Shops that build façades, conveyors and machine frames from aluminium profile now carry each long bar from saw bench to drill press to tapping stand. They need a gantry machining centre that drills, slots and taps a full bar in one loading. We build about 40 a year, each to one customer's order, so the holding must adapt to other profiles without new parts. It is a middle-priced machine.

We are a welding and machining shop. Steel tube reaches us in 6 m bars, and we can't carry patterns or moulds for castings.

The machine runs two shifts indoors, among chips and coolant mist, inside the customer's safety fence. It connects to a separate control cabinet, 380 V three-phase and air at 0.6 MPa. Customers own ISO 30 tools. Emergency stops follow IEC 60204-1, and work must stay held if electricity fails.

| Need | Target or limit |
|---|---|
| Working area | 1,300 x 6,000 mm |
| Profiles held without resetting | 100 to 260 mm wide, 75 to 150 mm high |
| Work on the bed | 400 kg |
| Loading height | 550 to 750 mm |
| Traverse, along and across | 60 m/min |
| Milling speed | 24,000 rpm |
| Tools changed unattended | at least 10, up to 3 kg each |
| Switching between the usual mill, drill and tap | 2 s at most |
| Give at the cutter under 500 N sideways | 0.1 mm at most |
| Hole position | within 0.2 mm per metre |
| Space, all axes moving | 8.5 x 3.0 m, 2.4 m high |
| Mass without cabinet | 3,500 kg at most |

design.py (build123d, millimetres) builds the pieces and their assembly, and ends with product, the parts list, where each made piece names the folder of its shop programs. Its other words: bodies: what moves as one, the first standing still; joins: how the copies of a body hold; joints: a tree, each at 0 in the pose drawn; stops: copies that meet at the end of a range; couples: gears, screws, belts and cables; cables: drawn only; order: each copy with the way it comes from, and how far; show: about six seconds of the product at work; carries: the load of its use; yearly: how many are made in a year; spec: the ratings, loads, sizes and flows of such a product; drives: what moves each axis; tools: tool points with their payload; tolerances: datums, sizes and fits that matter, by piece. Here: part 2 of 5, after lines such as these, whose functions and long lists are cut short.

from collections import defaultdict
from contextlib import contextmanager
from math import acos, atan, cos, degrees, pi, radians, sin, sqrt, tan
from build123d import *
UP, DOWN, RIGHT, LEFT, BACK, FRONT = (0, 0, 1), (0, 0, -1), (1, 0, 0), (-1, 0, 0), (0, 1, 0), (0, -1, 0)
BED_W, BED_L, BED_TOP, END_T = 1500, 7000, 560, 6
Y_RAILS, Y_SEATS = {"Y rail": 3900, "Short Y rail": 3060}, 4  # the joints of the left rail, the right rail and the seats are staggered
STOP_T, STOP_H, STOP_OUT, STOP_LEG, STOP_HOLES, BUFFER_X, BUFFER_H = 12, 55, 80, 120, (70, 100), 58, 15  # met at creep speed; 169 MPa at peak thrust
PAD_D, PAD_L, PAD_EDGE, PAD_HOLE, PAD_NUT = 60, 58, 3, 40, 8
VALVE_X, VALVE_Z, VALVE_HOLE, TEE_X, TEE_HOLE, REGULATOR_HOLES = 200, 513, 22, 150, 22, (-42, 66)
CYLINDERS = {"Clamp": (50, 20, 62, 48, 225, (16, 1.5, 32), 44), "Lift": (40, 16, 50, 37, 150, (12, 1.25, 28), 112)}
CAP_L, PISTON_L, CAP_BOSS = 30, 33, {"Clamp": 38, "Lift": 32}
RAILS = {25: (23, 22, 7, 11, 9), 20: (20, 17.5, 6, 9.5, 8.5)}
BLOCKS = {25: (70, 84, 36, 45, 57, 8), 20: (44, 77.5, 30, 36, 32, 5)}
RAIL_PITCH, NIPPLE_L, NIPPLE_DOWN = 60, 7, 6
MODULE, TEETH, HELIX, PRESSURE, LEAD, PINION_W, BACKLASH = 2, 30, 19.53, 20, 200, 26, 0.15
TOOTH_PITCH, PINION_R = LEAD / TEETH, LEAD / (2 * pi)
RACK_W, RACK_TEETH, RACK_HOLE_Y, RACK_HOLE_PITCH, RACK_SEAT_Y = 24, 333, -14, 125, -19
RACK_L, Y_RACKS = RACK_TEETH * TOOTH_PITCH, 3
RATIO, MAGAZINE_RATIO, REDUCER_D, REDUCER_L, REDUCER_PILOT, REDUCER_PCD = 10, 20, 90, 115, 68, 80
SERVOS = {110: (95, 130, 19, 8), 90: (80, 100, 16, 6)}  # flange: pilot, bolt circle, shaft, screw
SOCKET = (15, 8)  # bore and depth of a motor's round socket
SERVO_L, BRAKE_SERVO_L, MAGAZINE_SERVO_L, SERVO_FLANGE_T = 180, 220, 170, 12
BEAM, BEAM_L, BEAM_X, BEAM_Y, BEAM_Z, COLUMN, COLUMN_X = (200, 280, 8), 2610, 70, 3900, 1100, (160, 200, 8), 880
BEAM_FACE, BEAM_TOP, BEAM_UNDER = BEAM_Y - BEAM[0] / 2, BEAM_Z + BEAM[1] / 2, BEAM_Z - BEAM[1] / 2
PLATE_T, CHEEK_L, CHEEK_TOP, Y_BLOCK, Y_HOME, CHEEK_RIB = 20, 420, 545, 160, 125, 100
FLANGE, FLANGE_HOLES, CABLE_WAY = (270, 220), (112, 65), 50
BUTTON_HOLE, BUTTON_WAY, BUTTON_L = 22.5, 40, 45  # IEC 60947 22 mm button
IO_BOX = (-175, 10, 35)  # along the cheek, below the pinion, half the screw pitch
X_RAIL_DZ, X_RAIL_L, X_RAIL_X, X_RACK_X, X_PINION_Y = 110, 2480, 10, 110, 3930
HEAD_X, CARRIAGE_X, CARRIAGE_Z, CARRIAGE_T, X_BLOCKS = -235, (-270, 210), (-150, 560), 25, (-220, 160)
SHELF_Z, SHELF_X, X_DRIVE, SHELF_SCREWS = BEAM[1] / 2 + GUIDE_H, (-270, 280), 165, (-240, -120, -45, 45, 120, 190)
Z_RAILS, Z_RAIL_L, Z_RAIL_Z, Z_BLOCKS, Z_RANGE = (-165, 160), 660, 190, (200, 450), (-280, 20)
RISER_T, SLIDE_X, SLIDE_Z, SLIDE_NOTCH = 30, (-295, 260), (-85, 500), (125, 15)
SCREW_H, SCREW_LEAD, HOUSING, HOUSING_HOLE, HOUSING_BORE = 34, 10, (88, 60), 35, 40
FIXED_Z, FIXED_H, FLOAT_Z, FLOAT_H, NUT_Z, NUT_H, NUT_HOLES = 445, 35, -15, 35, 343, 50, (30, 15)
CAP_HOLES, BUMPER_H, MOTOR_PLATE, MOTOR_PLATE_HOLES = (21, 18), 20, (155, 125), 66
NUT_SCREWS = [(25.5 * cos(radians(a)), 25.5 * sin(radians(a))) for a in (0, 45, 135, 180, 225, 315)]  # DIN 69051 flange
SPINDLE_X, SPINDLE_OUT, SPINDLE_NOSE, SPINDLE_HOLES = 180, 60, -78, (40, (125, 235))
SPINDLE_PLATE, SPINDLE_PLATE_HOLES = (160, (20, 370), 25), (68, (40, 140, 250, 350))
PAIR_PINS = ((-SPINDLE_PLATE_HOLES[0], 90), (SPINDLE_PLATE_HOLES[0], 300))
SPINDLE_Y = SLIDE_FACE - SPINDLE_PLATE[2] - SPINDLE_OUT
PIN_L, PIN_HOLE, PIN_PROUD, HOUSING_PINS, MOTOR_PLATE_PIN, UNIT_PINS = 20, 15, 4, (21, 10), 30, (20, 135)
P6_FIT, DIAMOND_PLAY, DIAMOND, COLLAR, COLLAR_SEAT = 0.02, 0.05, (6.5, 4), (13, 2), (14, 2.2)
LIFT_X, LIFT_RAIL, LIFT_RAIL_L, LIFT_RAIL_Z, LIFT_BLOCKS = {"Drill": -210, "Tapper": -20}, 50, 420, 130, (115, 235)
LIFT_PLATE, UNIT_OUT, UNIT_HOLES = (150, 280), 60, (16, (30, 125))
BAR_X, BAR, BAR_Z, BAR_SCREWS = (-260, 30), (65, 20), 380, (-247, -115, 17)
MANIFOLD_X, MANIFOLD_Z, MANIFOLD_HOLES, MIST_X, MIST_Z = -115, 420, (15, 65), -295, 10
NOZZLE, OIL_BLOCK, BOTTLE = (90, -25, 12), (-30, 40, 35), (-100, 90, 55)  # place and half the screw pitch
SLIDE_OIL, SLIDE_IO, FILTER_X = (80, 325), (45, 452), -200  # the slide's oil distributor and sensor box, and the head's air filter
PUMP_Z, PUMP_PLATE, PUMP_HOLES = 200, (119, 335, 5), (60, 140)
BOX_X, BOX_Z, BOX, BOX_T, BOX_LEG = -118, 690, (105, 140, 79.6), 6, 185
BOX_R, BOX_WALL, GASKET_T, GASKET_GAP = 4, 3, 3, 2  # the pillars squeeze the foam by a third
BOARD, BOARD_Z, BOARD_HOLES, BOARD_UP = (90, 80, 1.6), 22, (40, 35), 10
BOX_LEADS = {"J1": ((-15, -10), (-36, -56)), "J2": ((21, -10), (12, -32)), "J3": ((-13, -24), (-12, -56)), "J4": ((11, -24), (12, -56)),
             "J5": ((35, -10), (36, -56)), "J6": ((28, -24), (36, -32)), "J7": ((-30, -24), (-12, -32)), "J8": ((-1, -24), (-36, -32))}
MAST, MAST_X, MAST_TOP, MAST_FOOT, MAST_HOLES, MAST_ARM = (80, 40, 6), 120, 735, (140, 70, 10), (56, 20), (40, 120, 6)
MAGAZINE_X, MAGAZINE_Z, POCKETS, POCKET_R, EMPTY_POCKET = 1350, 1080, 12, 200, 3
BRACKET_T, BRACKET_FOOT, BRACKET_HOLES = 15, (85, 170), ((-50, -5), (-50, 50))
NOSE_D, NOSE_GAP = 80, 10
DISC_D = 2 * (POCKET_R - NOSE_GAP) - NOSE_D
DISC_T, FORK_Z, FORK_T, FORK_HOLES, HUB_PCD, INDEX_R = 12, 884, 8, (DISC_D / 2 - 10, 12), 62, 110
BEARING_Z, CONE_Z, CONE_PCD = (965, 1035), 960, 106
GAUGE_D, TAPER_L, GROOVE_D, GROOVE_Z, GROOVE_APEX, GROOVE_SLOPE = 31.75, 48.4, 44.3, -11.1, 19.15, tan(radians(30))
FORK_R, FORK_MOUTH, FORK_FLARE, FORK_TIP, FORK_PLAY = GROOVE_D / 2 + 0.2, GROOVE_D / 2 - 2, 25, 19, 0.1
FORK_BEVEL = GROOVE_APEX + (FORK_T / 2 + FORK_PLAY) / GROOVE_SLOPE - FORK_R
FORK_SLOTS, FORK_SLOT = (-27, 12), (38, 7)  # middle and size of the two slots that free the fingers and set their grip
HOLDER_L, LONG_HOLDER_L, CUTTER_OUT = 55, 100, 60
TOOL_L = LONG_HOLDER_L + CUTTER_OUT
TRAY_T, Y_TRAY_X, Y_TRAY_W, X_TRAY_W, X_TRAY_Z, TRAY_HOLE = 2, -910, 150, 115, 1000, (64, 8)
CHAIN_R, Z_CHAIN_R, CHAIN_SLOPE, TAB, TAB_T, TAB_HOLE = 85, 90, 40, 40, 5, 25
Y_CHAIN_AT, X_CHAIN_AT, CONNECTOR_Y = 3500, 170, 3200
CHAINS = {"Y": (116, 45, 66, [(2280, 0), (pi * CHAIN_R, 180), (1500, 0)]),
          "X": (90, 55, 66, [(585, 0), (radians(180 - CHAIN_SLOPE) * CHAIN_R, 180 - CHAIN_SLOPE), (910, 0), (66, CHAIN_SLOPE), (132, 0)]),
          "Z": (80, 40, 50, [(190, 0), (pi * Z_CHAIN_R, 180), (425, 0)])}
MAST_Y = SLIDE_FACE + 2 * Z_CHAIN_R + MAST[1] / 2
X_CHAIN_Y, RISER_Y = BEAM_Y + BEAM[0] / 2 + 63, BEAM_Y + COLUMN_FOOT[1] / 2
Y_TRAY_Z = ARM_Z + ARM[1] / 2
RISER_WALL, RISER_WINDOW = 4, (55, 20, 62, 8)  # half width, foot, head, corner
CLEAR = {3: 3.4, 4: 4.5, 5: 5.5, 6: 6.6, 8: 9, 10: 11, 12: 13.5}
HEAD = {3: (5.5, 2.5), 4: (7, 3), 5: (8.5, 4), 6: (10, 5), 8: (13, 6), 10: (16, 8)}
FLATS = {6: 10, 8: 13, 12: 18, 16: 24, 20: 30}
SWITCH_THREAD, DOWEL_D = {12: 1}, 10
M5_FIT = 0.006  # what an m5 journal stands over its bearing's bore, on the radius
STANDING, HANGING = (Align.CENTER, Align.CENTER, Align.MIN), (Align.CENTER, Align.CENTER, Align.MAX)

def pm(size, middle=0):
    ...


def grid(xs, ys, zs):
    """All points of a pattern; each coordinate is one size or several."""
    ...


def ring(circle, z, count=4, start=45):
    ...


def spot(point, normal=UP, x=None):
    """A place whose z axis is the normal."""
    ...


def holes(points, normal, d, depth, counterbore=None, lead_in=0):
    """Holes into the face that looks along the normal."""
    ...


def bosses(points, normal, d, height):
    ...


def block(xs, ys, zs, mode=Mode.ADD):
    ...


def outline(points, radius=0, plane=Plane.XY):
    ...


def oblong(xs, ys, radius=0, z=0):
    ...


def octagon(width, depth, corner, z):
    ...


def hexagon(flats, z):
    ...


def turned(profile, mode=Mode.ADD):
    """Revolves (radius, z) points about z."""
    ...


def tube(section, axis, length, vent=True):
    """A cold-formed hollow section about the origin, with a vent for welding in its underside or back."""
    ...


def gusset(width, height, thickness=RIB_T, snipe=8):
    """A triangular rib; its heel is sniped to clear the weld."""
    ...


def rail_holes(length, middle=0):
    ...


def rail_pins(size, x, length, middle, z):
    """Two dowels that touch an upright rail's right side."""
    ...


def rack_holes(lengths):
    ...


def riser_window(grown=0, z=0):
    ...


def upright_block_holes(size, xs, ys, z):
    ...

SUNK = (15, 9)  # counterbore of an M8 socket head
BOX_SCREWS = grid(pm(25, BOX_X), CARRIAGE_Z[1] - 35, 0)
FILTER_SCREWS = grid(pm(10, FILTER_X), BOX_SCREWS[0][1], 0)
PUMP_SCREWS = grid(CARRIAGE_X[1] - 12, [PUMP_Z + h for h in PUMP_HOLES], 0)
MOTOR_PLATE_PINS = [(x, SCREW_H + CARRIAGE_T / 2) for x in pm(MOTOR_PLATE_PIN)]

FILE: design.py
def make_z_motor_plate():
    """On the bench a mandrel centres it over the fixed bearing's seat, and it is reamed with the carriage plate."""
    pilot, circle = SERVOS[110][:2]
    with BuildPart() as part:
        extrude(oblong(pm(MOTOR_PLATE[0] / 2), (SCREW_H + CARRIAGE_T - MOTOR_PLATE[1], SCREW_H + CARRIAGE_T), 5), PLATE_T)
        holes([(0, 0, PLATE_T)], UP, pilot, 5, lead_in=0.5)
        holes([(0, 0, PLATE_T)], UP, 50, PLATE_T)
        holes(ring(circle, PLATE_T), UP, 8, PLATE_T)
        holes(grid(pm(MOTOR_PLATE_HOLES), SCREW_H + CARRIAGE_T / 2, PLATE_T), UP, CLEAR[8], PLATE_T, counterbore=SUNK)
        holes([(x, y, PLATE_T) for x, y in MOTOR_PLATE_PINS], UP, DOWEL_D, PLATE_T)
    return part.part


def make_slide_riser():
    with BuildPart() as part:
        block(pm(BLOCKS[25][0] / 2), (Z_BLOCKS[0] - 40, Z_BLOCKS[1] + 40), (0, RISER_T))
        holes(upright_block_holes(25, [0], Z_BLOCKS, RISER_T), UP, CLEAR[8], RISER_T)
    return part.part


def nut_housing_holes(z):
    return grid(pm(NUT_HOLES[0]), pm(NUT_HOLES[1], NUT_Z + NUT_H / 2), z)


LIFT_RAILS = [x for middle in LIFT_X.values() for x in pm(LIFT_RAIL, middle)]
LIFT_RAIL_PINS = [p for x in LIFT_RAILS[::2] for p in rail_pins(20, x, LIFT_RAIL_L, LIFT_RAIL_Z, PLATE_T)]
SLIDE_PINS = [(SPINDLE_X + x, y, PLATE_T) for x, y in PAIR_PINS]
SPINDLE_SCREWS = grid(pm(SPINDLE_HOLES[0]), [SPINDLE_NOSE + h for h in SPINDLE_HOLES[1]], 0)
SPINDLE_PINS = grid(0, [SPINDLE_NOSE + h for h in SPINDLE_HOLES[1]], SPINDLE_PLATE[2])


def make_spindle_plate():
    width, heights, thickness = SPINDLE_PLATE
    with BuildPart() as part:
        extrude(oblong(pm(width / 2), heights, 4), thickness)
        holes(grid(pm(SPINDLE_PLATE_HOLES[0]), SPINDLE_PLATE_HOLES[1], thickness), UP, CLEAR[8], thickness, counterbore=SUNK)
        holes(SPINDLE_SCREWS, DOWN, CLEAR[8], thickness, counterbore=SUNK)
        holes(SPINDLE_PINS + [(x, y, thickness) for x, y in PAIR_PINS], UP, DOWEL_D, thickness)
        holes(SPINDLE_PINS[1:], UP, *COLLAR_SEAT)
    return part.part


def make_slide_plate():
    (left, right), (low, high), (notch_x, notch_z) = SLIDE_X, SLIDE_Z, SLIDE_NOTCH
    with BuildPart() as part:  # the notch clears the magazine's holders
        extrude(outline([(left, low), (notch_x, low), (notch_x, notch_z), (right, notch_z), (right, high), (left, high)], 8), PLATE_T)
        holes(upright_block_holes(25, Z_RAILS, Z_BLOCKS, PLATE_T) + nut_housing_holes(PLATE_T), UP, CLEAR[8], PLATE_T, counterbore=SUNK)
        holes(grid(pm(SPINDLE_PLATE_HOLES[0], SPINDLE_X), SPINDLE_PLATE_HOLES[1], PLATE_T), UP, 8, PLATE_T)
        holes(LIFT_RAIL_PINS + SLIDE_PINS, UP, DOWEL_D, PLATE_T)
        holes(grid(LIFT_RAILS, rail_holes(LIFT_RAIL_L, LIFT_RAIL_Z), PLATE_T), UP, 5, PLATE_T)
        holes(grid(BAR_SCREWS, BAR_Z + BAR[1] / 2, PLATE_T), UP, 8, PLATE_T)
        holes(grid(MANIFOLD_X, [MANIFOLD_Z + h for h in MANIFOLD_HOLES], PLATE_T), UP, 5, PLATE_T)
        holes(grid(pm(TAB_HOLE, MAST_X), high - TAB / 2, PLATE_T), UP, 6, PLATE_T)
        holes(grid(NOZZLE[0], pm(NOZZLE[2], NOZZLE[1]), PLATE_T) + grid(SLIDE_IO[0], pm(IO_BOX[2], SLIDE_IO[1]), PLATE_T), UP, 4, PLATE_T)
        holes([(*NOZZLE[:2], PLATE_T)], UP, 9, PLATE_T)  # for the nozzle's hose
        holes(grid(SLIDE_OIL[0], pm(OIL_BLOCK[2], SLIDE_OIL[1]), 0), DOWN, 5, PLATE_T)
        for x in LIFT_X.values():  # key holes: with its lift down, a motor's screws are undone from behind
            holes(grid(pm(UNIT_HOLES[0], x), UNIT_HOLES[1][1] - CYLINDERS["Lift"][4], PLATE_T), UP, 9, PLATE_T)
        holes(grid(left, pm(15, MIST_Z + 30), PLATE_T / 2), LEFT, 4, 14)
    return part.part


def make_lift_plate():
    width, height = LIFT_PLATE
    with BuildPart() as part:
        extrude(oblong(pm(width / 2), (0, height), 4), PLATE_T)
        holes(upright_block_holes(20, pm(LIFT_RAIL), LIFT_BLOCKS, PLATE_T), UP, CLEAR[5], PLATE_T, counterbore=(9.5, 5))
        holes(grid(pm(UNIT_HOLES[0]), UNIT_HOLES[1], PLATE_T), UP, CLEAR[8], PLATE_T)
        holes(grid(0, UNIT_PINS, PLATE_T), UP, DOWEL_D, PLATE_T)
        holes(grid(0, UNIT_PINS[1], PLATE_T), UP, *COLLAR_SEAT)
        holes([(0, height, PLATE_T / 2)], BACK, CYLINDERS["Lift"][5][0], 28)
    return part.part


ROD_Y = -BLOCKS[20][2] - PLATE_T / 2


def make_cylinder_bar():
    square = CYLINDERS["Lift"][3]
    with BuildPart() as part:
        block(BAR_X, (-BAR[0], 0), (0, BAR[1]))
        for x in LIFT_X.values():
            holes([(x, ROD_Y, BAR[1])], UP, CAP_BOSS["Lift"] + 1, BAR[1])
            holes(grid(pm(square / 2, x), pm(square / 2, ROD_Y), BAR[1]), UP, CLEAR[6], BAR[1])
        holes(grid(BAR_SCREWS, -BAR[0], BAR[1] / 2), FRONT, CLEAR[8], BAR[0])
    return part.part


def along(run, distance):
    """Place and heading on a chain's run."""
    x = y = heading = 0
    for length, turn in run:
        step = min(length, distance)
        swing = radians(turn) * step / length
        chord = step * (sin(swing / 2) / (swing / 2) if swing else 1)
        x, y, heading, distance = x + chord * cos(heading + swing / 2), y + chord * sin(heading + swing / 2), heading + swing, distance - step
    return Pos(x, y) * Rot(Z=degrees(heading))


CHAIN_AT = {"Y": spot((Y_TRAY_X, Y_CHAIN_AT, Y_TRAY_Z + TRAY_T + CHAINS["Y"][1] / 2), RIGHT, BACK),
            "X": spot((X_CHAIN_AT, X_CHAIN_Y, X_TRAY_Z + TRAY_T + CHAINS["X"][1] / 2), FRONT, RIGHT),
            "Z": spot((HEAD_X + MAST_X, MAST_Y - (MAST[1] + CHAINS["Z"][1]) / 2, BEAM_Z + MAST_TOP), RIGHT, UP)}
CHAIN_L = {axis: sum(length for length, _ in chain[3]) for axis, chain in CHAINS.items()}
CHAIN_END = {axis: CHAIN_AT[axis] * along(CHAINS[axis][3], CHAIN_L[axis]) for axis in CHAINS}
X_ANCHOR = (CHAIN_END["X"] * Pos(TAB / 2, CHAINS["X"][1] / 2)).position
MAST_BASE = SHELF_Z + PLATE_T + MAST_FOOT[2]
MAST_ARM_L = X_CHAIN_Y + 45 - MAST_Y - MAST[1] / 2


def make_mast_foot():
    with BuildPart() as part:
        extrude(oblong(pm(MAST_FOOT[0] / 2), pm(MAST_FOOT[1] / 2), 5), MAST_FOOT[2])
        holes(grid(pm(MAST_HOLES[0]), pm(MAST_HOLES[1]), MAST_FOOT[2]), UP, CLEAR[8], MAST_FOOT[2])
    return part.part


def make_mast():
    height = MAST_TOP - MAST_BASE
    with BuildPart() as part:
        tube(MAST, "Z", height, vent=False)
        holes(grid(pm(TAB_HOLE), -MAST[1] / 2, (height - TAB) / 2), FRONT, 6, MAST[2])
    return part.part


def make_mast_arm():
    with BuildPart() as part:
        tube(MAST_ARM, "Y", MAST_ARM_L, vent=False)
        holes(grid(0, pm(TAB_HOLE, MAST_ARM_L / 2 - 45), MAST_ARM[1] / 2), UP, 6, MAST_ARM[2])
    return part.part


PUMP_X = CARRIAGE_X[1] + 55


def make_pump_plate():
    width, height, thickness = PUMP_PLATE
    left = CARRIAGE_X[1] - 24
    with BuildPart() as part:
        extrude(oblong((left, left + width), pm(height / 2), 5), thickness)
        holes([(x, y - PUMP_Z, thickness) for x, y, _ in PUMP_SCREWS], UP, CLEAR[6], thickness)
        holes(grid(PUMP_X, pm(135), thickness), UP, 5, thickness)
    return part.part


def pillar_places(z):
    return grid(pm(BOARD_HOLES[0]), pm(BOARD_HOLES[1], BOARD_Z), z)


def box_outline(inset=0, z=0):
    return oblong(pm(BOX[0] / 2 - inset), pm(BOX[1] / 2 - inset), max(BOX_R - inset, 1), z)


def make_box_back():
    with BuildPart() as part:
        extrude(oblong(pm(BOX[0] / 2), (-BOX_LEG, BOX[1] / 2), BOX_R), BOX_T)
        holes([(x - BOX_X, y - BOX_Z, BOX_T) for x, y, _ in BOX_SCREWS], UP, CLEAR[6], BOX_T)
        holes(pillar_places(BOX_T), UP, 3, BOX_T)
        holes([(*gland, BOX_T) for _, gland in BOX_LEADS.values()], UP, 16, BOX_T)
    return part.part


def make_box_cover():
    """A seamless hood, whose rim is pressed into the gasket."""
    with BuildPart() as part:
        extrude(box_outline(), BOX[2] - GASKET_GAP)
        fillet(part.edges().group_by(Axis.Z)[0], 2)
        extrude(box_outline(BOX_WALL, BOX_WALL), BOX[2], mode=Mode.SUBTRACT)
        holes(pillar_places(BOX_WALL), UP, CLEAR[3], BOX_WALL)
    return part.part


def make_box_gasket():
    with BuildPart() as part:
        extrude(box_outline(), GASKET_T)
        extrude(box_outline(BOX_WALL + 2), GASKET_T, mode=Mode.SUBTRACT)
    return part.part


def make_head_board():
    with BuildPart() as part:
        extrude(oblong(pm(BOARD[0] / 2), pm(BOARD[1] / 2)), BOARD[2])
        holes(grid(pm(BOARD_HOLES[0]), pm(BOARD_HOLES[1]), BOARD[2]), UP, 3.2, BOARD[2])
    return part.part


# ======== Magazine
BRACKET_BACK, BRACKET_MID = BEAM_FACE - BRACKET_T - SPINDLE_Y, sum(BRACKET_HOLES[0]) / 2
HUB_Z, CONE_TOP = FORK_Z + FORK_T + DISC_T, MAGAZINE_Z - BRACKET_T


def make_magazine_foot():
    with BuildPart() as part:
        extrude(oblong(pm(BRACKET_FOOT[0] / 2, BRACKET_MID), pm(BRACKET_FOOT[1] / 2), 5), BRACKET_T)
        holes(grid(*BRACKET_HOLES, BRACKET_T), UP, CLEAR[8], BRACKET_T)
    return part.part


def make_magazine_arm():
    left, right = pm(BRACKET_FOOT[0] / 2, BRACKET_MID)
    with BuildPart() as part:
        extrude(outline([(left, -62), (58, -62), (58, 62), (right, BRACKET_BACK), (left, BRACKET_BACK)], 4), BRACKET_T)
        holes([(0, 0, 0)], DOWN, REDUCER_PILOT, BRACKET_T)
        holes(ring(REDUCER_PCD, 0, start=0), DOWN, CLEAR[6], BRACKET_T, counterbore=(10.5, 7))
        holes(ring(CONE_PCD, 0), DOWN, 6, BRACKET_T)
        holes([(0, INDEX_R, 0)], DOWN, 12, BRACKET_T)
    return part.part


def make_magazine_rib():
    return gusset(135, 80)


CONE_H = CONE_TOP - CONE_Z
CONE_OUTSIDE = [(33, 0), (42, 30), (45, CONE_H - 25), (45, CONE_H - 12), (60, CONE_H - 12), (60, CONE_H), (REDUCER_PILOT / 2 - 0.02, CONE_H), (REDUCER_PILOT / 2 - 0.02, CONE_H + 3.5), (REDUCER_PILOT / 2 - 0.5, CONE_H + 4)]
CONE_SEATS = (BEARING_Z[0] + 13 - CONE_Z, BEARING_Z[1] - CONE_Z)
CONE_INSIDE = [(28, CONE_H + 4), (27.5, CONE_H + 3.5), (27.5, CONE_SEATS[1]), (24.5, CONE_SEATS[1]), (24.5, CONE_SEATS[0]), (27.5, CONE_SEATS[0]), (27.5, 0.5), (28, 0)]


def make_magazine_housing():
    with BuildPart() as part:  # H7 seats of two 6006
        turned(CONE_OUTSIDE + CONE_INSIDE)
        holes(ring(CONE_PCD, CONE_H), UP, CLEAR[6], 12)
    return part.part


HUB_H, HUB_SHOULDER, HUB_THREAD, HUB_BORE = MAGAZINE_Z - 12 - HUB_Z, BEARING_Z[0] - HUB_Z, BEARING_Z[1] + 13 - HUB_Z, (16, 32)
KEY_W, KEY_H9, KEYWAY_D10 = 5, -0.015, 0.055  # DIN 6885 sliding fit, each at the middle of its limits: the hub goes onto the reducer's key unseen
HUB_KEY = (KEY_W + KEYWAY_D10, 10.3, 24)  # width, depth from the axis, length
HUB_PROFILE = [(14.5, -8), (14.98, -7.5), (14.98, 0), (39, 0), (39, 12), (20, 12), (18, 14), (18, HUB_SHOULDER),
               (15 + M5_FIT, HUB_SHOULDER), (15 + M5_FIT, HUB_H - 1), (14, HUB_H)]


def make_magazine_shaft():
    with BuildPart() as part:  # m5 journals, M30 x 1.5 at the top, DIN 6885 keyway 5 D10
        turned([(0, -8), *HUB_PROFILE, (0, HUB_H)])
        holes([(0, 0, HUB_H)], UP, *HUB_BORE, lead_in=0.5)
        block((0, HUB_KEY[1]), pm(HUB_KEY[0] / 2), (HUB_H - HUB_KEY[2], HUB_H), Mode.SUBTRACT)
        holes(ring(HUB_PCD, 0), DOWN, 6, 12)
    return part.part


def fork_holes(z):
    return [tuple((Rot(Z=360 * k / POCKETS) * Pos(FORK_HOLES[0], y, z)).position) for k in range(POCKETS) for y in pm(FORK_HOLES[1])]


def make_magazine_disc():
    with BuildPart() as part:
        Cylinder(DISC_D / 2, DISC_T, align=STANDING)
        holes([(0, 0, DISC_T)], UP, 30, DISC_T, lead_in=0.5)
        holes(ring(HUB_PCD, DISC_T) + [(0, INDEX_R, DISC_T)], UP, CLEAR[6], DISC_T)
        holes(fork_holes(DISC_T), UP, 5, DISC_T)
    return part.part


def fork_mouth(x, grown=0):
    """Half the width of the flared way into the fork's seat."""
    return FORK_MOUTH + (x - sqrt(FORK_R ** 2 - FORK_MOUTH ** 2)) * tan(radians(FORK_FLARE)) + grown / cos(radians(FORK_FLARE))


def fork_way(grown=0, z=0):
    half = [(x, fork_mouth(x, grown)) for x in (FORK_TIP + 1, 0)]
    return outline(half + [(x, -y) for x, y in half[::-1]], plane=Plane.XY.offset(z))


def fork_outline():
    plain, way = oblong((FORK_HOLES[0] - POCKET_R - 12, FORK_TIP), pm(FORK_R + 9), 2), fork_way()
    with BuildSketch() as sketch:
        add(plain)
        Circle(FORK_R, mode=Mode.SUBTRACT)
        add(way, mode=Mode.SUBTRACT)
        with Locations(*grid(FORK_SLOTS[0], pm(FORK_SLOTS[1]), 0)):
            SlotOverall(*FORK_SLOT, mode=Mode.SUBTRACT)
    return sketch.sketch


def make_tool_fork():
    """About the holder's axis. Seat and mouth are bevelled to the ISO 7388-1 groove, and lead it in from 1.5 too high or low.
    Each finger springs 2 to let it by; the pair keeps the heaviest tool in through an emergency stop of the gantry."""
    rise = FORK_BEVEL * GROOVE_SLOPE
    ridge = [(FORK_BEVEL, 0), (0, rise), (0, FORK_T - rise), (FORK_BEVEL, FORK_T)]
    with BuildPart() as part:
        extrude(fork_outline(), FORK_T)
        turned([(0, 0), *((FORK_R + grown, z) for grown, z in ridge), (0, FORK_T)], Mode.SUBTRACT)
        loft([fork_way(*level) for level in ridge], ruled=True, mode=Mode.SUBTRACT)
        holes(grid(FORK_HOLES[0] - POCKET_R, pm(FORK_HOLES[1]), FORK_T), UP, CLEAR[5], FORK_T)
    return part.part


INDEX_H = 112


def make_index_pin():
    with BuildPart() as part:
        Cylinder(7, INDEX_H, align=STANDING)
        holes([(0, 0, 0)], DOWN, 6, 16)
    return part.part


# ======== Bought: guides and transmissions
def rail_section(size, play=0):
    width, height = RAILS[size][:2]
    w = width / 2 + play
    half = [(w, 0), (w, height - 15), (w - 3, height - 12), (w - 3, height - 9), (w, height - 6), (w, height - 2), (w - 2, height + play)]
    return outline(half + [(-x, y) for x, y in half[::-1]], plane=Plane.YZ)


def rail(size, length):
    _, height, hole, *counterbore = RAILS[size]
    with BuildPart() as part:
        extrude(rail_section(size), length / 2, both=True)
        holes(grid(rail_holes(length), 0, height), UP, hole, height, counterbore=counterbore)
    return part.part


def make_y_rail():
    return rail(25, Y_RAILS["Y rail"])


def make_short_y_rail():
    return rail(25, Y_RAILS["Short Y rail"])


def make_x_rail():
    return rail(25, X_RAIL_L)


def make_z_rail():
    return rail(25, Z_RAIL_L)


def make_lift_rail():
    return rail(20, LIFT_RAIL_L)


def block_holes(size):
    return grid(pm(BLOCKS[size][3] / 2), pm(BLOCKS[size][4] / 2), BLOCKS[size][2])


def guide_block(size, body_width, steel_length, thread_depth):
    width, length, height, _, _, thread = BLOCKS[size]
    with BuildPart() as part:
        block(pm(length / 2), pm(body_width / 2 - 0.5), (5.5, height - 1))
        block(pm(steel_length / 2), pm(body_width / 2), (5, height))
        block(pm(steel_length / 2), pm(width / 2), (height - 14, height))
        for way in (LEFT, RIGHT):  # a grease nipple at one end, an oil fitting or a plug at the other
            bosses([(way[0] * length / 2, 0, height - NIPPLE_DOWN)], way, 6, NIPPLE_L)
        extrude(rail_section(size, 0.04), length, both=True, mode=Mode.SUBTRACT)
        holes(block_holes(size), UP, thread, thread_depth)
    return part.part


def make_guide_block():
    return guide_block(25, 48, 58, 14)


def make_lift_block():
    return guide_block(20, 44, 50.5, 6)


def rack(lengths):
    """Ends cut along the teeth. Pitch line on y = 0, teeth toward +y, seat on z = 0."""
    flank, skew = tan(radians(PRESSURE)) / cos(radians(HELIX)), RACK_W * tan(radians(HELIX))
    tip, root = TOOTH_PITCH / 4 - MODULE * flank, TOOTH_PITCH / 4 + 1.25 * MODULE * flank
    count, way = lengths * RACK_TEETH // 2, Vector(skew, 0, RACK_W)
    teeth = [(k * TOOTH_PITCH + x - skew / 2, y) for k in range(count, -count - 1, -1)
             for x, y in ((root, -1.25 * MODULE), (tip, MODULE), (-tip, MODULE), (-root, -1.25 * MODULE))]
    section = Face(Wire.make_polygon(teeth + [(teeth[-1][0], MODULE - RACK_W), (teeth[0][0], MODULE - RACK_W)]))
    with BuildPart() as part:
        extrude(section, way.length, dir=way.normalized(), clean=False)
        holes(grid(rack_holes(lengths), RACK_HOLE_Y, RACK_W), UP, 7, RACK_W, counterbore=(11, 7))
    return part.part


def make_y_rack():
    return rack(Y_RACKS)


def make_x_rack():
    return rack(1)


PINION_Z = RACK_W / 2 - BLOCKS[25][2]


def make_pinion():
    """Right-hand helix; in its middle plane a gap faces -y."""
    angle = atan(tan(radians(PRESSURE)) / cos(radians(HELIX)))
    base, twist = PINION_R * cos(angle), PINION_W * tan(radians(HELIX)) / PINION_R

    def on_flank(tooth, side, radius):
        roll = acos(min(base / radius, 1))
        half = (TOOTH_PITCH / 2 - BACKLASH) / (2 * PINION_R) + tan(angle) - angle - tan(roll) + roll
        turn = 2 * pi * (tooth + 0.5) / TEETH - pi / 2 - twist / 2 + side * half
        return (radius * cos(turn), radius * sin(turn))

    root, tip = PINION_R - 1.25 * MODULE, PINION_R + MODULE
    with BuildPart() as part:
        with BuildSketch(Plane.XY.offset(PINION_Z - PINION_W / 2), mode=Mode.PRIVATE) as teeth:
            with BuildLine():
                for k in range(TEETH):
                    for side in (-1, 1):
                        Spline([on_flank(k, side, r) for r in (root, base + 0.5, PINION_R, PINION_R + 1, tip)])
                    Line(on_flank(k, -1, tip), on_flank(k, 1, tip))
                    Line(on_flank(k, 1, root), on_flank(k + 1, -1, root))
            make_face()
        add(Solid.extrude_linear_with_rotation(teeth.sketch.face(), (0, 0, PINION_Z - PINION_W / 2), (0, 0, PINION_W), degrees(twist)))
        holes([(0, 0, 0)], UP, 22, 40)
        block((0, 13.8), pm(3), (-40, 0), Mode.SUBTRACT)  # DIN 6885 keyway
    return part.part


def make_pinion_washer():
    with BuildPart() as part:
        turned([(4.2, 0), (15, 0), (15, 2.5), (4.2, 2.5)])
    return part.part


def reducer_case(flange):
    pilot, circle, _, screw = SERVOS[flange]
    with BuildPart() as part:
        turned([(0, -4), (REDUCER_PILOT / 2 - 0.5, -4), (REDUCER_PILOT / 2 - 0.02, -3.5), (REDUCER_PILOT / 2 - 0.02, 0), (REDUCER_D / 2, 0), (REDUCER_D / 2, 75), (0, 75)])
        extrude(octagon(flange, flange, 5, 75), REDUCER_L - 75)
        turned([(0, -4), (15.05, -4), (15.05, 20), (35, 20), (35, 60), (20.05, 60), (20.05, REDUCER_L - 5), (pilot / 2, REDUCER_L - 5), (pilot / 2, REDUCER_L), (0, REDUCER_L)], Mode.SUBTRACT)
        holes(ring(REDUCER_PCD, 0, start=45 if flange == 110 else 0), DOWN, 6, 15)
        holes(ring(circle, REDUCER_L), UP, screw, 18)
        holes([(PINCH_X, flange / 2, HUB_PINCH)], BACK, 10, flange / 2)
    return part.part


def reducer_output(shaft, key):
    """Planet carrier and keyed output shaft."""
    shoulder = PINION_Z + PINION_W / 2
    end = shoulder - PINION_W + 0.5
    with BuildPart() as part:
        turned([(0, end), (shaft / 2 - 0.5, end), (shaft / 2, end + 0.5), (shaft / 2, shoulder), (15, shoulder), (15, 20.05), (34, 20.05), (34, 59.95), (5.03, 59.95), (5.03, 34), (0, 34)])
        block((0, shaft / 2 + key / 2 - 0.5), pm(key / 2), (end + 3, shoulder - 2))
        if shaft > 20:
            holes([(0, 0, end)], DOWN, 8, 19)
    return part.part


PINCH_X, PINCH_Y, HUB_PINCH, COUPLING_PINCH = 14.5, 4, 96, (10, 52)


def pinch(slit, z):
    """The slit of a clamping hub, and the seat and thread of the M4 screw across it."""
    block((0, 20), pm(0.75), slit, Mode.SUBTRACT)
    holes([(PINCH_X, 20, z)], BACK, CLEAR[4], 20, counterbore=(7.5, 20 - PINCH_Y))
    holes([(PINCH_X, 0, z)], BACK, 4, 11)


def reducer_input(flange):
    """Sun gear and clamping hub."""
    with BuildPart() as part:
        turned([(0, 35), (5, 35), (5, 60.05), (20, 60.05), (20, 106), (0, 106)])
        holes([(0, 0, 106)], UP, SERVOS[flange][2], 38, lead_in=0.5)
        pinch((85, 106), HUB_PINCH)
    return part.part


def make_reducer_case():
    return reducer_case(110)


def make_reducer_output():
    return reducer_output(22, 6)


def make_reducer_input():
    return reducer_input(110)


def make_magazine_reducer_case():
    return reducer_case(90)


def make_magazine_reducer_output():
    return reducer_output(HUB_BORE[0], KEY_W + KEY_H9)


def make_magazine_reducer_input():
    return reducer_input(90)


def servo_sockets(flange, length):
    """Mouths of the power and the encoder socket, which face +x."""
    return [(flange / 2 + 18, 0, length - 55), (flange / 2 + 18, 0, length - 16)]


def servo_case(flange, length):
    pilot, circle, _, screw = SERVOS[flange]
    with BuildPart() as part:
        extrude(octagon(flange, flange, 4, 0), SERVO_FLANGE_T)
        extrude(octagon(flange, flange, 28, SERVO_FLANGE_T), length - 32 - SERVO_FLANGE_T)
        extrude(octagon(flange - 6, flange - 6, 26, length - 32), 32)
        bosses([(0, 0, 0)], DOWN, pilot - 0.04, 4)
        bosses(servo_sockets(flange, length), LEFT, 22, 25)
        holes(servo_sockets(flange, length), RIGHT, *SOCKET)
        turned([(0, -4), (12.55, -4), (12.55, 20), (28, 20), (28, 115), (10.05, 115), (10.05, length - 20), (0, length - 20)], Mode.SUBTRACT)
        holes(ring(circle, SERVO_FLANGE_T), UP, CLEAR[screw], SERVO_FLANGE_T)
    return part.part


def servo_rotor(flange, length):
    r = SERVOS[flange][2] / 2
    with BuildPart() as part:
        turned([(0, -45), (r - 0.5, -45), (r, -44.5), (r, -5), (12.5, -5), (12.5, 20.05), (27.5, 20.05), (27.5, 114.95), (10, 114.95), (10, length - 21), (0, length - 21)])
    return part.part


def make_servo_case():
    return servo_case(110, SERVO_L)


def make_servo_rotor():
    return servo_rotor(110, SERVO_L)


def make_z_servo_case():
    return servo_case(110, BRAKE_SERVO_L)


def make_z_servo_rotor():
    return servo_rotor(110, BRAKE_SERVO_L)


def make_magazine_servo_case():
    return servo_case(90, MAGAZINE_SERVO_L)


def make_magazine_servo_rotor():
    return servo_rotor(90, MAGAZINE_SERVO_L)


SCREW_SHOULDERS, FIXED_TOP = (FLOAT_Z + 14, FIXED_Z + FIXED_H - 24), FIXED_Z + FIXED_H


def make_ball_screw():
    low, high = SCREW_SHOULDERS
    with BuildPart() as part:
        turned([(0, low - 13), (8, low - 13), (8.5 + M5_FIT, low - 12.5), (8.5 + M5_FIT, low), (12.5, low), (12.5, high), (8.5 + M5_FIT, high),
                (8.5 + M5_FIT, FIXED_TOP + 15), (7, FIXED_TOP + 16), (7, FIXED_TOP + 44), (6.5, FIXED_TOP + 45), (0, FIXED_TOP + 45)])
    return part.part


def make_ball_nut():
    with BuildPart() as part:
        turned([(12.55, -73), (19.5, -73), (19.98, -72.5), (19.98, 0), (31, 0), (31, 12), (12.55, 12)])
        block(pm(40), pm(24), pm(80), Mode.INTERSECT)
        holes([(x, y, 12) for x, y in NUT_SCREWS], UP, CLEAR[6], 12)
    return part.part


def sleeve(bore, outside, width):
    with BuildPart() as part:
        Cylinder(outside / 2, width, align=STANDING)
        holes([(0, 0, width)], UP, bore, width)
    return part.part


BEARINGS = {"x203": (17, 40, 12, 6.75, 8), "6006": (30, 55, 13, 7.1, 11)}  # bore, outside, width, ball, balls


def inner_ring(size):
    """With its row of balls."""
    bore, outside, width, ball, count = BEARINGS[size]
    track = (bore + outside) / 4
    with BuildPart() as part:
        turned([(bore / 2, 0), (track - 0.3 * ball, 0), (track - 0.3 * ball, width), (bore / 2, width)])
        with Locations((0, 0, width / 2)), PolarLocations(track, count, 15):
            Sphere(ball / 2)
    return part.part


def outer_ring(size):
    bore, outside, width, ball, _ = BEARINGS[size]
    track = (bore + outside) / 4
    with BuildPart() as part:
        turned([(track + 0.3 * ball, 0), (outside / 2, 0), (outside / 2, width), (track + 0.3 * ball, width)])
        with Locations((0, 0, width / 2)):
            Torus(track, ball / 2 + 0.02, mode=Mode.SUBTRACT)
    return part.part


def make_thrust_bearing_inner():
    return inner_ring("x203")


def make_thrust_bearing_outer():
    return outer_ring("x203")


def make_foot_bearing_inner():
    return inner_ring("x203")


def make_foot_bearing_outer():
    return outer_ring("x203")


def make_hub_bearing_inner():
    return inner_ring("6006")


def make_hub_bearing_outer():
    return outer_ring("6006")


def make_z_bumper():
    return sleeve(27, 40, BUMPER_H)


def slotted_nut(thread, outside, width):
    with BuildPart() as part:
        turned([(thread / 2, 0), (thread / 2 + 3.5, 0), (outside / 2, 2), (outside / 2, width), (thread / 2, width)])
        with PolarLocations(outside / 2, 4):
            Box(4, 5, 2 * width, mode=Mode.SUBTRACT)
    return part.part


def make_screw_lock_nut():
    return slotted_nut(17, 28, 9)


def make_hub_lock_nut():
    return slotted_nut(30, 45, 9)


def make_coupling():
    with BuildPart() as part:
        turned([(7, 0), (20, 0), (20, 24), (17, 24), (17, 38), (20, 38), (20, 62), (9.5, 62), (9.5, 31), (7, 31)])
        for z in COUPLING_PINCH:
            pinch(pm(10, z), z)
    return part.part


def make_buffer():
    with BuildPart() as part:
        turned([(0, -8), (3, -8), (3, 0), (10, 0), (9, BUFFER_H), (0, BUFFER_H)])
    return part.part


# ======== Bought: spindles and tools
SPINDLE_L, UNIT_BODY, UNIT_L = 452, 150, 365
UNIT_W = {"Drill": 130, "Tapper": 116}
TAPER_TOP = GAUGE_D / 2 - TAPER_L * 7 / 48
SPINDLE_PORTS = grid((-36, -12, 12, 36), -15, SPINDLE_L + 12)  # signals and fan, tool return, tool release, seal air
SPINDLE_SOCKET, UNIT_SOCKET = (0, -SPINDLE_OUT - 13, 142), (-30, -UNIT_OUT - 13, UNIT_BODY)


def front_socket(mouth):
    """An angled power socket on a motor's front, open upward."""
    x, y, z = mouth
    block(pm(13, x), pm(13, y), (z - 23, z))
    holes([mouth], UP, *SOCKET)

def make_spindle_case():
    """The gauge line of the taper is z = 0; the mounting face looks to +y."""
    with BuildPart() as part:
        bosses([(0, 0, 2)], UP, NOSE_D, 12)
        extrude(octagon(114, 2 * SPINDLE_OUT, 6, 12), 130)
        extrude(octagon(104, 2 * SPINDLE_OUT, 4, 142), 110)
        extrude(oblong(pm(50), pm(55), 10, 252), SPINDLE_L - 252)
        with Locations(*grid(range(-36, 37, 12), -SPINDLE_OUT, 197)):
            Box(5, 10, 110, mode=Mode.SUBTRACT)
        bosses(SPINDLE_PORTS, DOWN, 20, 12)
        front_socket(SPINDLE_SOCKET)
        turned([(0, 2), (25.05, 2), (25.05, 60), (34, 60), (34, 230), (15.05, 230), (15.05, 330), (0, 330)], Mode.SUBTRACT)
        holes(grid(pm(SPINDLE_HOLES[0]), SPINDLE_OUT, SPINDLE_HOLES[1]), BACK, 8, 16)
        holes(grid(0, SPINDLE_OUT, SPINDLE_HOLES[1]), BACK, DOWEL_D, PIN_HOLE)
    return part.part


def make_spindle_shaft():
    with BuildPart() as part:
        turned([(GAUGE_D / 2, 0), (25, 0), (25, 60.05), (33.5, 60.05), (33.5, 229.95), (15, 229.95), (15, 329), (0, 329), (0, 73), (6.5, 73), (6.5, TAPER_L + 1), (TAPER_TOP, TAPER_L + 1), (TAPER_TOP, TAPER_L)])
    return part.part


def holder(length, cutter):
    """ER32 nut, flange with its V groove, taper and pull stud."""
    flank = [(r, (r - GROOVE_APEX) * GROOVE_SLOPE) for r in (25, GROOVE_D / 2)]
    groove = [(r, GROOVE_Z - half) for r, half in flank] + [(r, GROOVE_Z + half) for r, half in flank[::-1]]
    with BuildPart() as part:
        turned([*cutter, (4, -length), (20, -length), (25, 5 - length), (25, 22 - length), (20, 22 - length), (20, -19.1), (25, -19.1), *groove, (25, -3.2),
                (GAUGE_D / 2, -3.2), (GAUGE_D / 2, 0), (TAPER_TOP, TAPER_L), (4.5, TAPER_L), (4.5, 64), (6.5, 66), (6.5, 70), (5, 72), (0, 72)])
    return part.part


def make_tool_holder():
    return holder(LONG_HOLDER_L, [(0, 1 - TOOL_L), (4, -TOOL_L)])


def make_empty_holder():
    return holder(HOLDER_L, [(0, -25), (4, -25)])


def unit_case(kind):
    with BuildPart() as part:
        extrude(octagon(UNIT_W[kind], 2 * UNIT_OUT, 14, 0), UNIT_BODY)
        turned([(0, -75), (31, -75), (31, -30), (45, -20), (45, 0), (0, 0)])
        with Locations(*grid(range(-30, 31, 15), -UNIT_OUT, UNIT_BODY / 2)):
            Box(5, 8, UNIT_BODY - 50, mode=Mode.SUBTRACT)
        front_socket(UNIT_SOCKET)
        bosses(grid(pm(38), -UNIT_OUT, (14, 112)), FRONT, 8.5, 4)  # heads of the case's screws
        turned([(0, -75), (16.05, -75), (16.05, 10), (30, 10), (30, 135), (0, 135)], Mode.SUBTRACT)
        holes(grid(pm(UNIT_HOLES[0]), UNIT_OUT, UNIT_HOLES[1]), BACK, 8, 14)
        holes(grid(0, UNIT_OUT, UNIT_PINS), BACK, DOWEL_D, PIN_HOLE)
    return part.part


def unit_cowl(kind):
    with BuildPart() as part:
        extrude(oblong(pm(UNIT_W[kind] / 2 - 1), pm(UNIT_OUT - 3), 16, UNIT_BODY), UNIT_L - UNIT_BODY)
        chamfer(part.edges().group_by(Axis.Z)[-1], 10)
    return part.part


def make_drill_case():
    return unit_case("Drill")


def make_drill_cowl():
    return unit_cowl("Drill")


def make_drill_shaft():
    with BuildPart() as part:  # ER25 nut with a 5 mm drill
        turned([(0, -152), (2.5, -150.5), (2.5, -112), (16, -112), (21, -107), (21, -88), (16, -88), (16, 10.05), (29.5, 10.05), (29.5, 134.95), (0, 134.95)])
    return part.part


def make_tapper_case():
    return unit_case("Tapper")


def make_tapper_cowl():
    return unit_cowl("Tapper")


def make_tapper_shaft():
    with BuildPart() as part:  # floating chuck with an M6 tap
        turned([(0, -150), (2, -150), (3, -146), (3, -118), (22, -118), (25, -115), (25, -80), (16, -80), (16, 10.05), (29.5, 10.05), (29.5, 134.95), (0, 134.95)])
    return part.part


# ======== Bought: air and oil. A cylinder's mounting face is z = 0, and its rod works toward -z
def cylinder_length(kind):
    return 2 * CAP_L + PISTON_L + CYLINDERS[kind][4]


def cylinder_port(kind):
    return (CYLINDERS[kind][2] / 2 + 20, 0, CAP_L / 2)


def cylinder_cap(kind, mounted):
    _, rod, cap, square, *_ = CYLINDERS[kind]
    with BuildPart() as part:
        extrude(octagon(cap, cap, 3, 0), CAP_L)
        bosses([(0, 0, 0)], DOWN, CAP_BOSS[kind], 14)
        bosses([cylinder_port(kind)], LEFT, 16, 21)
        holes([(0, 0, CAP_L)], UP, rod + 0.1, CAP_L + 14)
        if mounted:
            holes(grid(pm(square / 2), pm(square / 2), 0), DOWN, 6, 14)
            holes(grid(pm(square / 2), pm(square / 2), CAP_L), UP, 6, 14)
        else:
            holes(grid(pm(square / 2), pm(square / 2), 0), DOWN, CLEAR[6], CAP_L)
    return part.part


def tie_rod_length(kind):
    return cylinder_length(kind) - CAP_L + 12


def tie_rod(kind):
    with BuildPart() as part:
        turned([*shank(6, tie_rod_length(kind)), (5, 0), (5, 5), (0, 5)])
        extrude(hexagon(5, 2), 3, mode=Mode.SUBTRACT)
    return part.part


def cylinder_barrel(kind):
    bore = CYLINDERS[kind][0]
    with BuildPart() as part:
        turned([(bore / 2, CAP_L), (bore / 2 + 3, CAP_L), (bore / 2 + 3, cylinder_length(kind) - CAP_L), (bore / 2, cylinder_length(kind) - CAP_L)])
    return part.part


def stroke_nut_z(kind):
    return cylinder_length(kind) + CYLINDERS[kind][4] + 18


STROKE_NUT_L = {"Clamp": 100, "Lift": 65}


def cylinder_rod(kind):
    bore, rod, _, _, stroke, (thread, _, thread_l), out = CYLINDERS[kind]
    piston, tail = CAP_L + stroke, stroke_nut_z(kind)
    with BuildPart() as part:
        turned([(0, -out - thread_l), (thread / 2, -out - thread_l), (thread / 2, -out), (rod / 2, -out), (rod / 2, piston), (bore / 2 - 0.05, piston), (bore / 2 - 0.05, piston + PISTON_L),
                (rod / 2, piston + PISTON_L), (rod / 2, tail), (thread / 2, tail), (thread / 2, tail + STROKE_NUT_L[kind] + 28), (0, tail + STROKE_NUT_L[kind] + 28)])
    return part.part


def stroke_nut(kind):
    rod, thread, length = CYLINDERS[kind][1], CYLINDERS[kind][5][0], STROKE_NUT_L[kind]
    with BuildPart() as part:
        Cylinder(rod, length, align=STANDING)
        chamfer(part.edges().filter_by(GeomType.CIRCLE), 3)
        extrude(hexagon(1.5 * thread, length), 12)
        holes([(0, 0, 0)], DOWN, thread, length + 12)
    return part.part


def make_clamp_cylinder_head():
    return cylinder_cap("Clamp", True)


def make_clamp_cylinder_cap():
    return cylinder_cap("Clamp", False)


def make_clamp_cylinder_barrel():
    return cylinder_barrel("Clamp")


def make_clamp_cylinder_rod():
    return cylinder_rod("Clamp")


def make_clamp_tie_rod():
    return tie_rod("Clamp")


def make_clamp_stroke_nut():
    return stroke_nut("Clamp")


def make_lift_cylinder_head():
    return cylinder_cap("Lift", True)


def make_lift_cylinder_cap():
    return cylinder_cap("Lift", False)


def make_lift_cylinder_barrel():
    return cylinder_barrel("Lift")


def make_lift_cylinder_rod():
    return cylinder_rod("Lift")


def make_lift_tie_rod():
    return tie_rod("Lift")


def make_lift_stroke_nut():
    return stroke_nut("Lift")


REED_LEAD = (30, 0, 0)


def make_reed_switch():
    """About the lift cylinder's axis: it lies on the barrel, and its clip grips a tie rod."""
    bore, _, _, square, *_ = CYLINDERS["Lift"]
    with BuildPart() as part:
        with BuildSketch():
            add(oblong((15, REED_LEAD[0]), (-6, 24), 1))
            Circle(bore / 2 + 3, mode=Mode.SUBTRACT)
            with Locations((square / 4, square / 2)):
                SlotCenterToCenter(square / 2, 6, mode=Mode.SUBTRACT)
        extrude(amount=11, both=True)
    return part.part


def make_hand_valve():
    with BuildPart() as part:
        extrude(oblong(pm(20), pm(33), 3), 25)
        bosses([(0, 33, 13)], BACK, 20, 10)
        bosses([(0, 43, 13)], BACK, 8, 22)
        bosses([(0, 65, 13)], BACK, 24, 8)
        bosses(grid(-20, pm(10), 13), LEFT, 14, 18)
        bosses([(20, 0, 13)], RIGHT, 14, 18)
        holes(grid(0, pm(VALVE_HOLE), 25), UP, CLEAR[4], 25)
    return part.part


def make_regulator():
    with BuildPart() as part:
        extrude(oblong((-52, 76), pm(27), 3), 6)
        extrude(oblong(pm(27), pm(27), 6, 6), 139)
        block((27, 55), pm(20), (6, 70))  # outlet module, whose check valve traps the clamps' air
        bosses([(41, -20, 30)], FRONT, 14, 16)
        bosses(grid(-27, 0, (105, 132)), LEFT, 14, 16)
        holes(grid(REGULATOR_HOLES, 0, 6), UP, CLEAR[6], 6)
    return part.part


def make_regulator_knob():
    with BuildPart() as part:
        turned([(0, 145), (27, 145), (27, 160), (21, 165), (21, 212), (16, 220), (0, 220)])
    return part.part


FILTER_AXIS, FILTER_Z = 25, (125, 175)
FILTER_PORTS = [(-11, 61, 162), (11, 61, 138), (11, 61, 162)]  # air in, air out, the switch's lead


def make_air_filter():
    """On its own bracket, whose screws lie on z = 0."""
    with BuildPart() as part:
        block(pm(20), (0, 3), (-15, FILTER_Z[1]))
        extrude(oblong(pm(22), pm(22, FILTER_AXIS), 2, FILTER_Z[0]), FILTER_Z[1] - FILTER_Z[0])
        bosses([(0, FILTER_AXIS, FILTER_Z[0])], DOWN, 38, 80)
        bosses(FILTER_PORTS, FRONT, 14, 14)
        holes([(x - FILTER_X, 3, 0) for x, _, _ in FILTER_SCREWS], BACK, CLEAR[6], 3)
    return part.part


def make_air_filter_knob():
    with BuildPart() as part:
        bosses([(0, FILTER_AXIS, FILTER_Z[1])], UP, 30, 35)
        chamfer(part.edges().group_by(Axis.Z)[-1], 3)
    return part.part


SHUT_PORT, CLAMP_SWITCH_L = (40, 0, 12), 55  # at the far end of the line that shuts the clamps


def make_clamp_switch():
    with BuildPart() as part:
        turned([*shank(10, 8), (9, 0), (9, CLAMP_SWITCH_L - 12), (6, CLAMP_SWITCH_L - 12), (6, CLAMP_SWITCH_L), (0, CLAMP_SWITCH_L)])
        extrude(hexagon(19, 0), 8)
    return part.part


def air_block(ways):
    with BuildPart() as part:
        extrude(oblong((-30, SHUT_PORT[0] if ways == 2 else 30), pm(15), 2), 25)
        for way, y, z in ((UP, 0, 25), (FRONT, -15, 12), (BACK, 15, 12))[:ways]:
            bosses(grid(pm(9), y, z), way, 14, 14)
        holes(grid(pm(TEE_HOLE), 0, 25), UP, CLEAR[4], 25)
        if ways == 2:
            holes([SHUT_PORT], RIGHT, 10, 10)
    return part.part


def make_tee_block():
    return air_block(3)


def make_elbow_block():
    return air_block(2)


VALVES = {"Mist": 95, "Tool": 120, "Drill": 145, "Tapper": 170}
VALVE_PORTS = {name: grid(-20 if name == "Mist" else pm(20), y, 42) for name, y in VALVES.items()}
SEAL_PORT, COOLANT_VALVE_Z = (20, 15, 32), (60, 95)


def make_valve_manifold():
    with BuildPart() as part:
        extrude(oblong(pm(33), (0, 200), 2), 12)
        with Locations(*grid(0, VALVES.values(), 12)):
            Box(66, 22, 22, align=STANDING)
        bosses(sum(VALVE_PORTS.values(), []), DOWN, 13, 8)
        bosses(grid(pm(18), 40, 12), UP, 16, 20)
        bosses([SEAL_PORT], DOWN, 13, 20)
        holes(grid(0, MANIFOLD_HOLES, 12), UP, CLEAR[5], 12)
    return part.part


def make_mist_nozzle():
    """A mixing block with its jointed hose, which is bent toward the drill."""
    with BuildPart() as part:
        block((-22, 0), (-25, 10), (0, 60))
        with BuildLine(mode=Mode.PRIVATE) as path:
            FilletPolyline((-11, -14, 0), (-11, -14, -45), (-75, -70, -85), (-75, -90, -150), (-25, -110, -225), radius=25)
        sweep(Plane((-11, -14, 0)) * Face(Wire.make_circle(7)), path.wire())
        holes(grid(-22, 0, pm(15, 30)), LEFT, CLEAR[4], 22)
    return part.part


def make_coolant_valve():
    """The mist air opens it and a spring shuts it, so that the bottle can't siphon."""
    with BuildPart() as part:
        block((-22, 0), (-25, 10), COOLANT_VALVE_Z)
        bosses([(-11, 10, sum(COOLANT_VALVE_Z) / 2)], BACK, 18, 16)
    return part.part


def make_spindle_nozzle():
    with BuildPart() as part:
        block(pm(15), pm(20), (0, 22))
        with BuildLine(mode=Mode.PRIVATE) as path:
            FilletPolyline((7, -20, 11), (7, -40, 11), (-2, -46, 72), (12, -72, 76), radius=15)
        sweep(Plane((7, -20, 11), z_dir=FRONT) * Face(Wire.make_circle(6)), path.wire())
        holes(grid(0, pm(NOZZLE[2]), 22), UP, CLEAR[4], 22)
    return part.part


BOTTLE_H, OIL_OUTLETS, OIL_END = 150, grid(pm(15), pm(20), 10), 53
PUMP_PORTS = grid((-21, -7, 7, 21), 134, 30)  # to slide, gantry and carriage, and the lead


def make_coolant_bottle():
    with BuildPart() as part:
        extrude(oblong(pm(65), pm(20), 4), 4)
        turned([(0, 0), (45, 0), (45, 120), (20, 132), (20, BOTTLE_H), (0, BOTTLE_H)])
        holes(grid(pm(BOTTLE[2]), 0, 4), UP, CLEAR[5], 4)
    return part.part


def make_oil_distributor():
    with BuildPart() as part:
        extrude(oblong(pm(45), pm(12), 2), 20)
        for outlet in OIL_OUTLETS:
            bosses([outlet], FRONT if outlet[1] > 0 else BACK, 10, 8)
        for way in (LEFT, RIGHT):
            bosses([(-way[0] * OIL_END, 0, 10)], way, 10, 8)
        holes(grid(pm(OIL_BLOCK[2]), 0, 20), UP, CLEAR[5], 20)
    return part.part


def make_oil_pump():
    with BuildPart() as part:
        extrude(oblong(pm(30), pm(148), 4), 4)
        extrude(oblong(pm(36), pm(122), 8, 4), 48)
        block((-14, -2), (-70, 60), (50, 52), Mode.SUBTRACT)
        bosses(PUMP_PORTS, FRONT, 11, 12)
        holes(grid(24, (-35, 65), 52), UP, 10, 4)  # sunk screws of its cover
        holes(grid(0, pm(135), 4), UP, CLEAR[5], 4)
    return part.part


# ======== Bought: electrics
SWITCH_L = 70


def make_home_switch():
    with BuildPart() as part:  # M12 x 1 barrel; the sensing face is z = 0
        Cylinder(6, SWITCH_L, align=STANDING)
    return part.part


def make_stop_button():
    with BuildPart() as part:
        turned([(0, -BUTTON_L), (11, -BUTTON_L), (11, 0), (14, 0), (14, 6), (8, 6), (8, 24), (15, 24), (15, 31), (11, 35), (0, 36)])
    return part.part


def make_button_nut():
    with BuildPart() as part:
        extrude(hexagon(27, 0), 6)
        holes([(0, 0, 6)], UP, 22, 6)
    return part.part


IO_PORTS = grid(pm(12), (-20, 0, 20), 34)


def make_sensor_box():
    with BuildPart() as part:
        extrude(oblong(pm(25), pm(43), 4), 22)
        bosses(IO_PORTS, DOWN, 14, 12)
        holes(grid(0, pm(IO_BOX[2]), 22), UP, CLEAR[4], 22)
    return part.part


CONDUIT_PORTS = grid(pm(35), -125, 55)


def make_base_connector():
    with BuildPart() as part:
        extrude(oblong(pm(20), pm(127), 4), 3)
        extrude(oblong(pm(68), pm(100), 6), 90)
        bosses(CONDUIT_PORTS, BACK, 56, 25)
        holes(grid(0, pm(115), 3), UP, CLEAR[6], 3)
    return part.part


def make_cable_gland():
    with BuildPart() as part:
        turned([(0, -8), (8, -8), (8, 0), (7.6, 0), (7.6, 5.5), (10.6, 5.5), (10.6, 19), (7.6, 25), (0, 25)])
        extrude(hexagon(19, 0), 3.5)
        holes([(0, 0, 25)], UP, 10, 33)
    return part.part


def grommet(hole, wall):
    r = hole / 2
    with BuildPart() as part:
        turned([(r - 4, -4), (r - 1, -4), (r + 0.8, 0), (r, 0), (r, wall), (r + 3, wall), (r + 3, wall + 2), (r - 4, wall + 2)])
    return part.part


def make_grommet():
    return grommet(40, END_T)


def make_beam_grommet():
    return grommet(CABLE_WAY, BEAM[2])


def make_edge_trim():
    with BuildPart() as part:
        extrude(riser_window(0.8, -1.5), 1.5)
        extrude(riser_window(), RISER_WALL)
        extrude(riser_window(3, RISER_WALL), 2)
        extrude(riser_window(-2, -1.5), RISER_WALL + 3.5, mode=Mode.SUBTRACT)
    return part.part


def pillar(thread, flats, length):
    with BuildPart() as part:
        extrude(hexagon(flats, 0), length)
        bosses([(0, 0, 0)], DOWN, thread, 6)
        holes([(0, 0, length)], UP, thread, 8)
    return part.part


PILLAR_L = BOX[2] - BOX_WALL - BOARD_UP - BOARD[2]


def make_board_pillar():
    return pillar(3, 5.5, BOARD_UP)


def make_cover_pillar():
    return pillar(3, 5.5, PILLAR_L)


def apex(axis):
    """How far along the chain the tip of its loop lies."""
    straight, (length, turn) = CHAINS[axis][3][:2]
    return straight[0] + length * 90 / turn


def chain_run(axis, moving):
    """Side links with their pivots, cross bars inside and outside, and the fixing tab."""
    width, height, pitch, run = CHAINS[axis]
    start, end = (apex(axis) + 0.05, CHAIN_L[axis]) if moving else (0, apex(axis) - 0.05)
    links = round((end - start) / pitch)
    pitch = (end - start) / links
    edge = [(start + k * pitch + ds, height / 2 - nick) for k in range(links) for ds, nick in ((0, 7), (3, 0), (pitch / 2, 0), (pitch - 3, 0))]
    edge = [(start, height / 2), *edge[2:-1], (end, height / 2)]
    band = [(along(run, s) * Pos(0, side * out)).position for side, points in ((-1, edge), (1, edge[::-1])) for s, out in points]
    middles = [along(run, start + (k + 0.5) * pitch) for k in range(links)]
    with BuildPart() as side_links:
        extrude(Face(Wire.make_polygon(band), [at * Wire.make_circle(height / 7) for at in middles]), 7)
    with BuildPart() as inner_bar:
        Box(0.6 * pitch if axis == "Z" else 20, 3, width - 2)
    with BuildPart() as outer_bar:  # the Z chain has lids against chips
        Box(pitch - 2 if axis == "Z" else 20, 3, width - 2)
    with BuildPart() as tab:
        Box(TAB + 20, width - 2, TAB_T, align=HANGING)
        holes(grid(0, pm(TAB_HOLE), 0), UP, CLEAR[6], TAB_T)
    with BuildPart() as part:
        add([*(Pos(Z=z) * side_links.part for z in (-width / 2, width / 2 - 7)), chain_tabs(axis)[moving] * tab.part,
             *(at * Pos(0, out) * bar.part for at in middles for bar, out in zip((outer_bar, inner_bar), pm(height / 2 - 3)))], clean=False)
    return part.part


def chain_tabs(axis):
    """The faces that the screw heads bear on, at the fixed and the moving end."""
    _, height, _, run = CHAINS[axis]
    return [spot((-TAB / 2, TAB_T - height / 2, 0), BACK), along(run, CHAIN_L[axis]) * spot((TAB / 2, height / 2 - TAB_T, 0), FRONT)]


def make_y_chain_fixed_run():
    return chain_run("Y", False)


def make_y_chain_moving_run():
    return chain_run("Y", True)


def make_x_chain_fixed_run():
    return chain_run("X", False)


def make_x_chain_moving_run():
    return chain_run("X", True)


def make_z_chain_fixed_run():
    return chain_run("Z", False)


def make_z_chain_moving_run():
    return chain_run("Z", True)


# ======== Bought: fasteners
def shank(d, length):
    return [(0, -length), (d / 2 - 0.5, -length), (d / 2, 0.5 - length), (d / 2, 0)]


def make_cap_screw(d, length):
    head, key = HEAD[d]
    with BuildPart() as part:
        turned([*shank(d, length), (head / 2, 0), (head / 2, d - 0.5), (head / 2 - 0.5, d), (0, d)])
        extrude(hexagon(key, 0.45 * d), d, mode=Mode.SUBTRACT)
    return part.part


def make_button_screw(d, length):
    head, key = {5: (9.5, 3), 6: (10.5, 4), 8: (14, 5)}[d]
    with BuildPart() as part:
        turned([*shank(d, length), (head / 2, 0), (head / 2, 0.1 * d), (0.42 * head, 0.35 * d), (0.27 * head, 0.55 * d), (0, 0.55 * d)])
        extrude(hexagon(key, 0.2 * d), d, mode=Mode.SUBTRACT)
    return part.part


def make_bolt(d, length):
    with BuildPart() as part:
        turned([*shank(d, length), (0, 0)])
        extrude(hexagon(FLATS[d], 0), {8: 5.3, 12: 7.5, 20: 12.5}[d])
    return part.part


def nut(d, height):
    with BuildPart() as part:
        extrude(hexagon(FLATS[d], 0), height)
        holes([(0, 0, height)], UP, d, height)
    return part.part


def make_nut_m6():
    return nut(6, 5.2)


def make_jack_nut():
    return nut(8, 4)


def make_levelling_nut():
    return nut(20, 18)


def make_rod_nut():
    return nut(12, 6)


def make_pad_nut():
    return nut(16, PAD_NUT)


def make_switch_nut():
    return nut(12, 6)


def make_washer_m8():
    return sleeve(8.4, 16, 1.6)
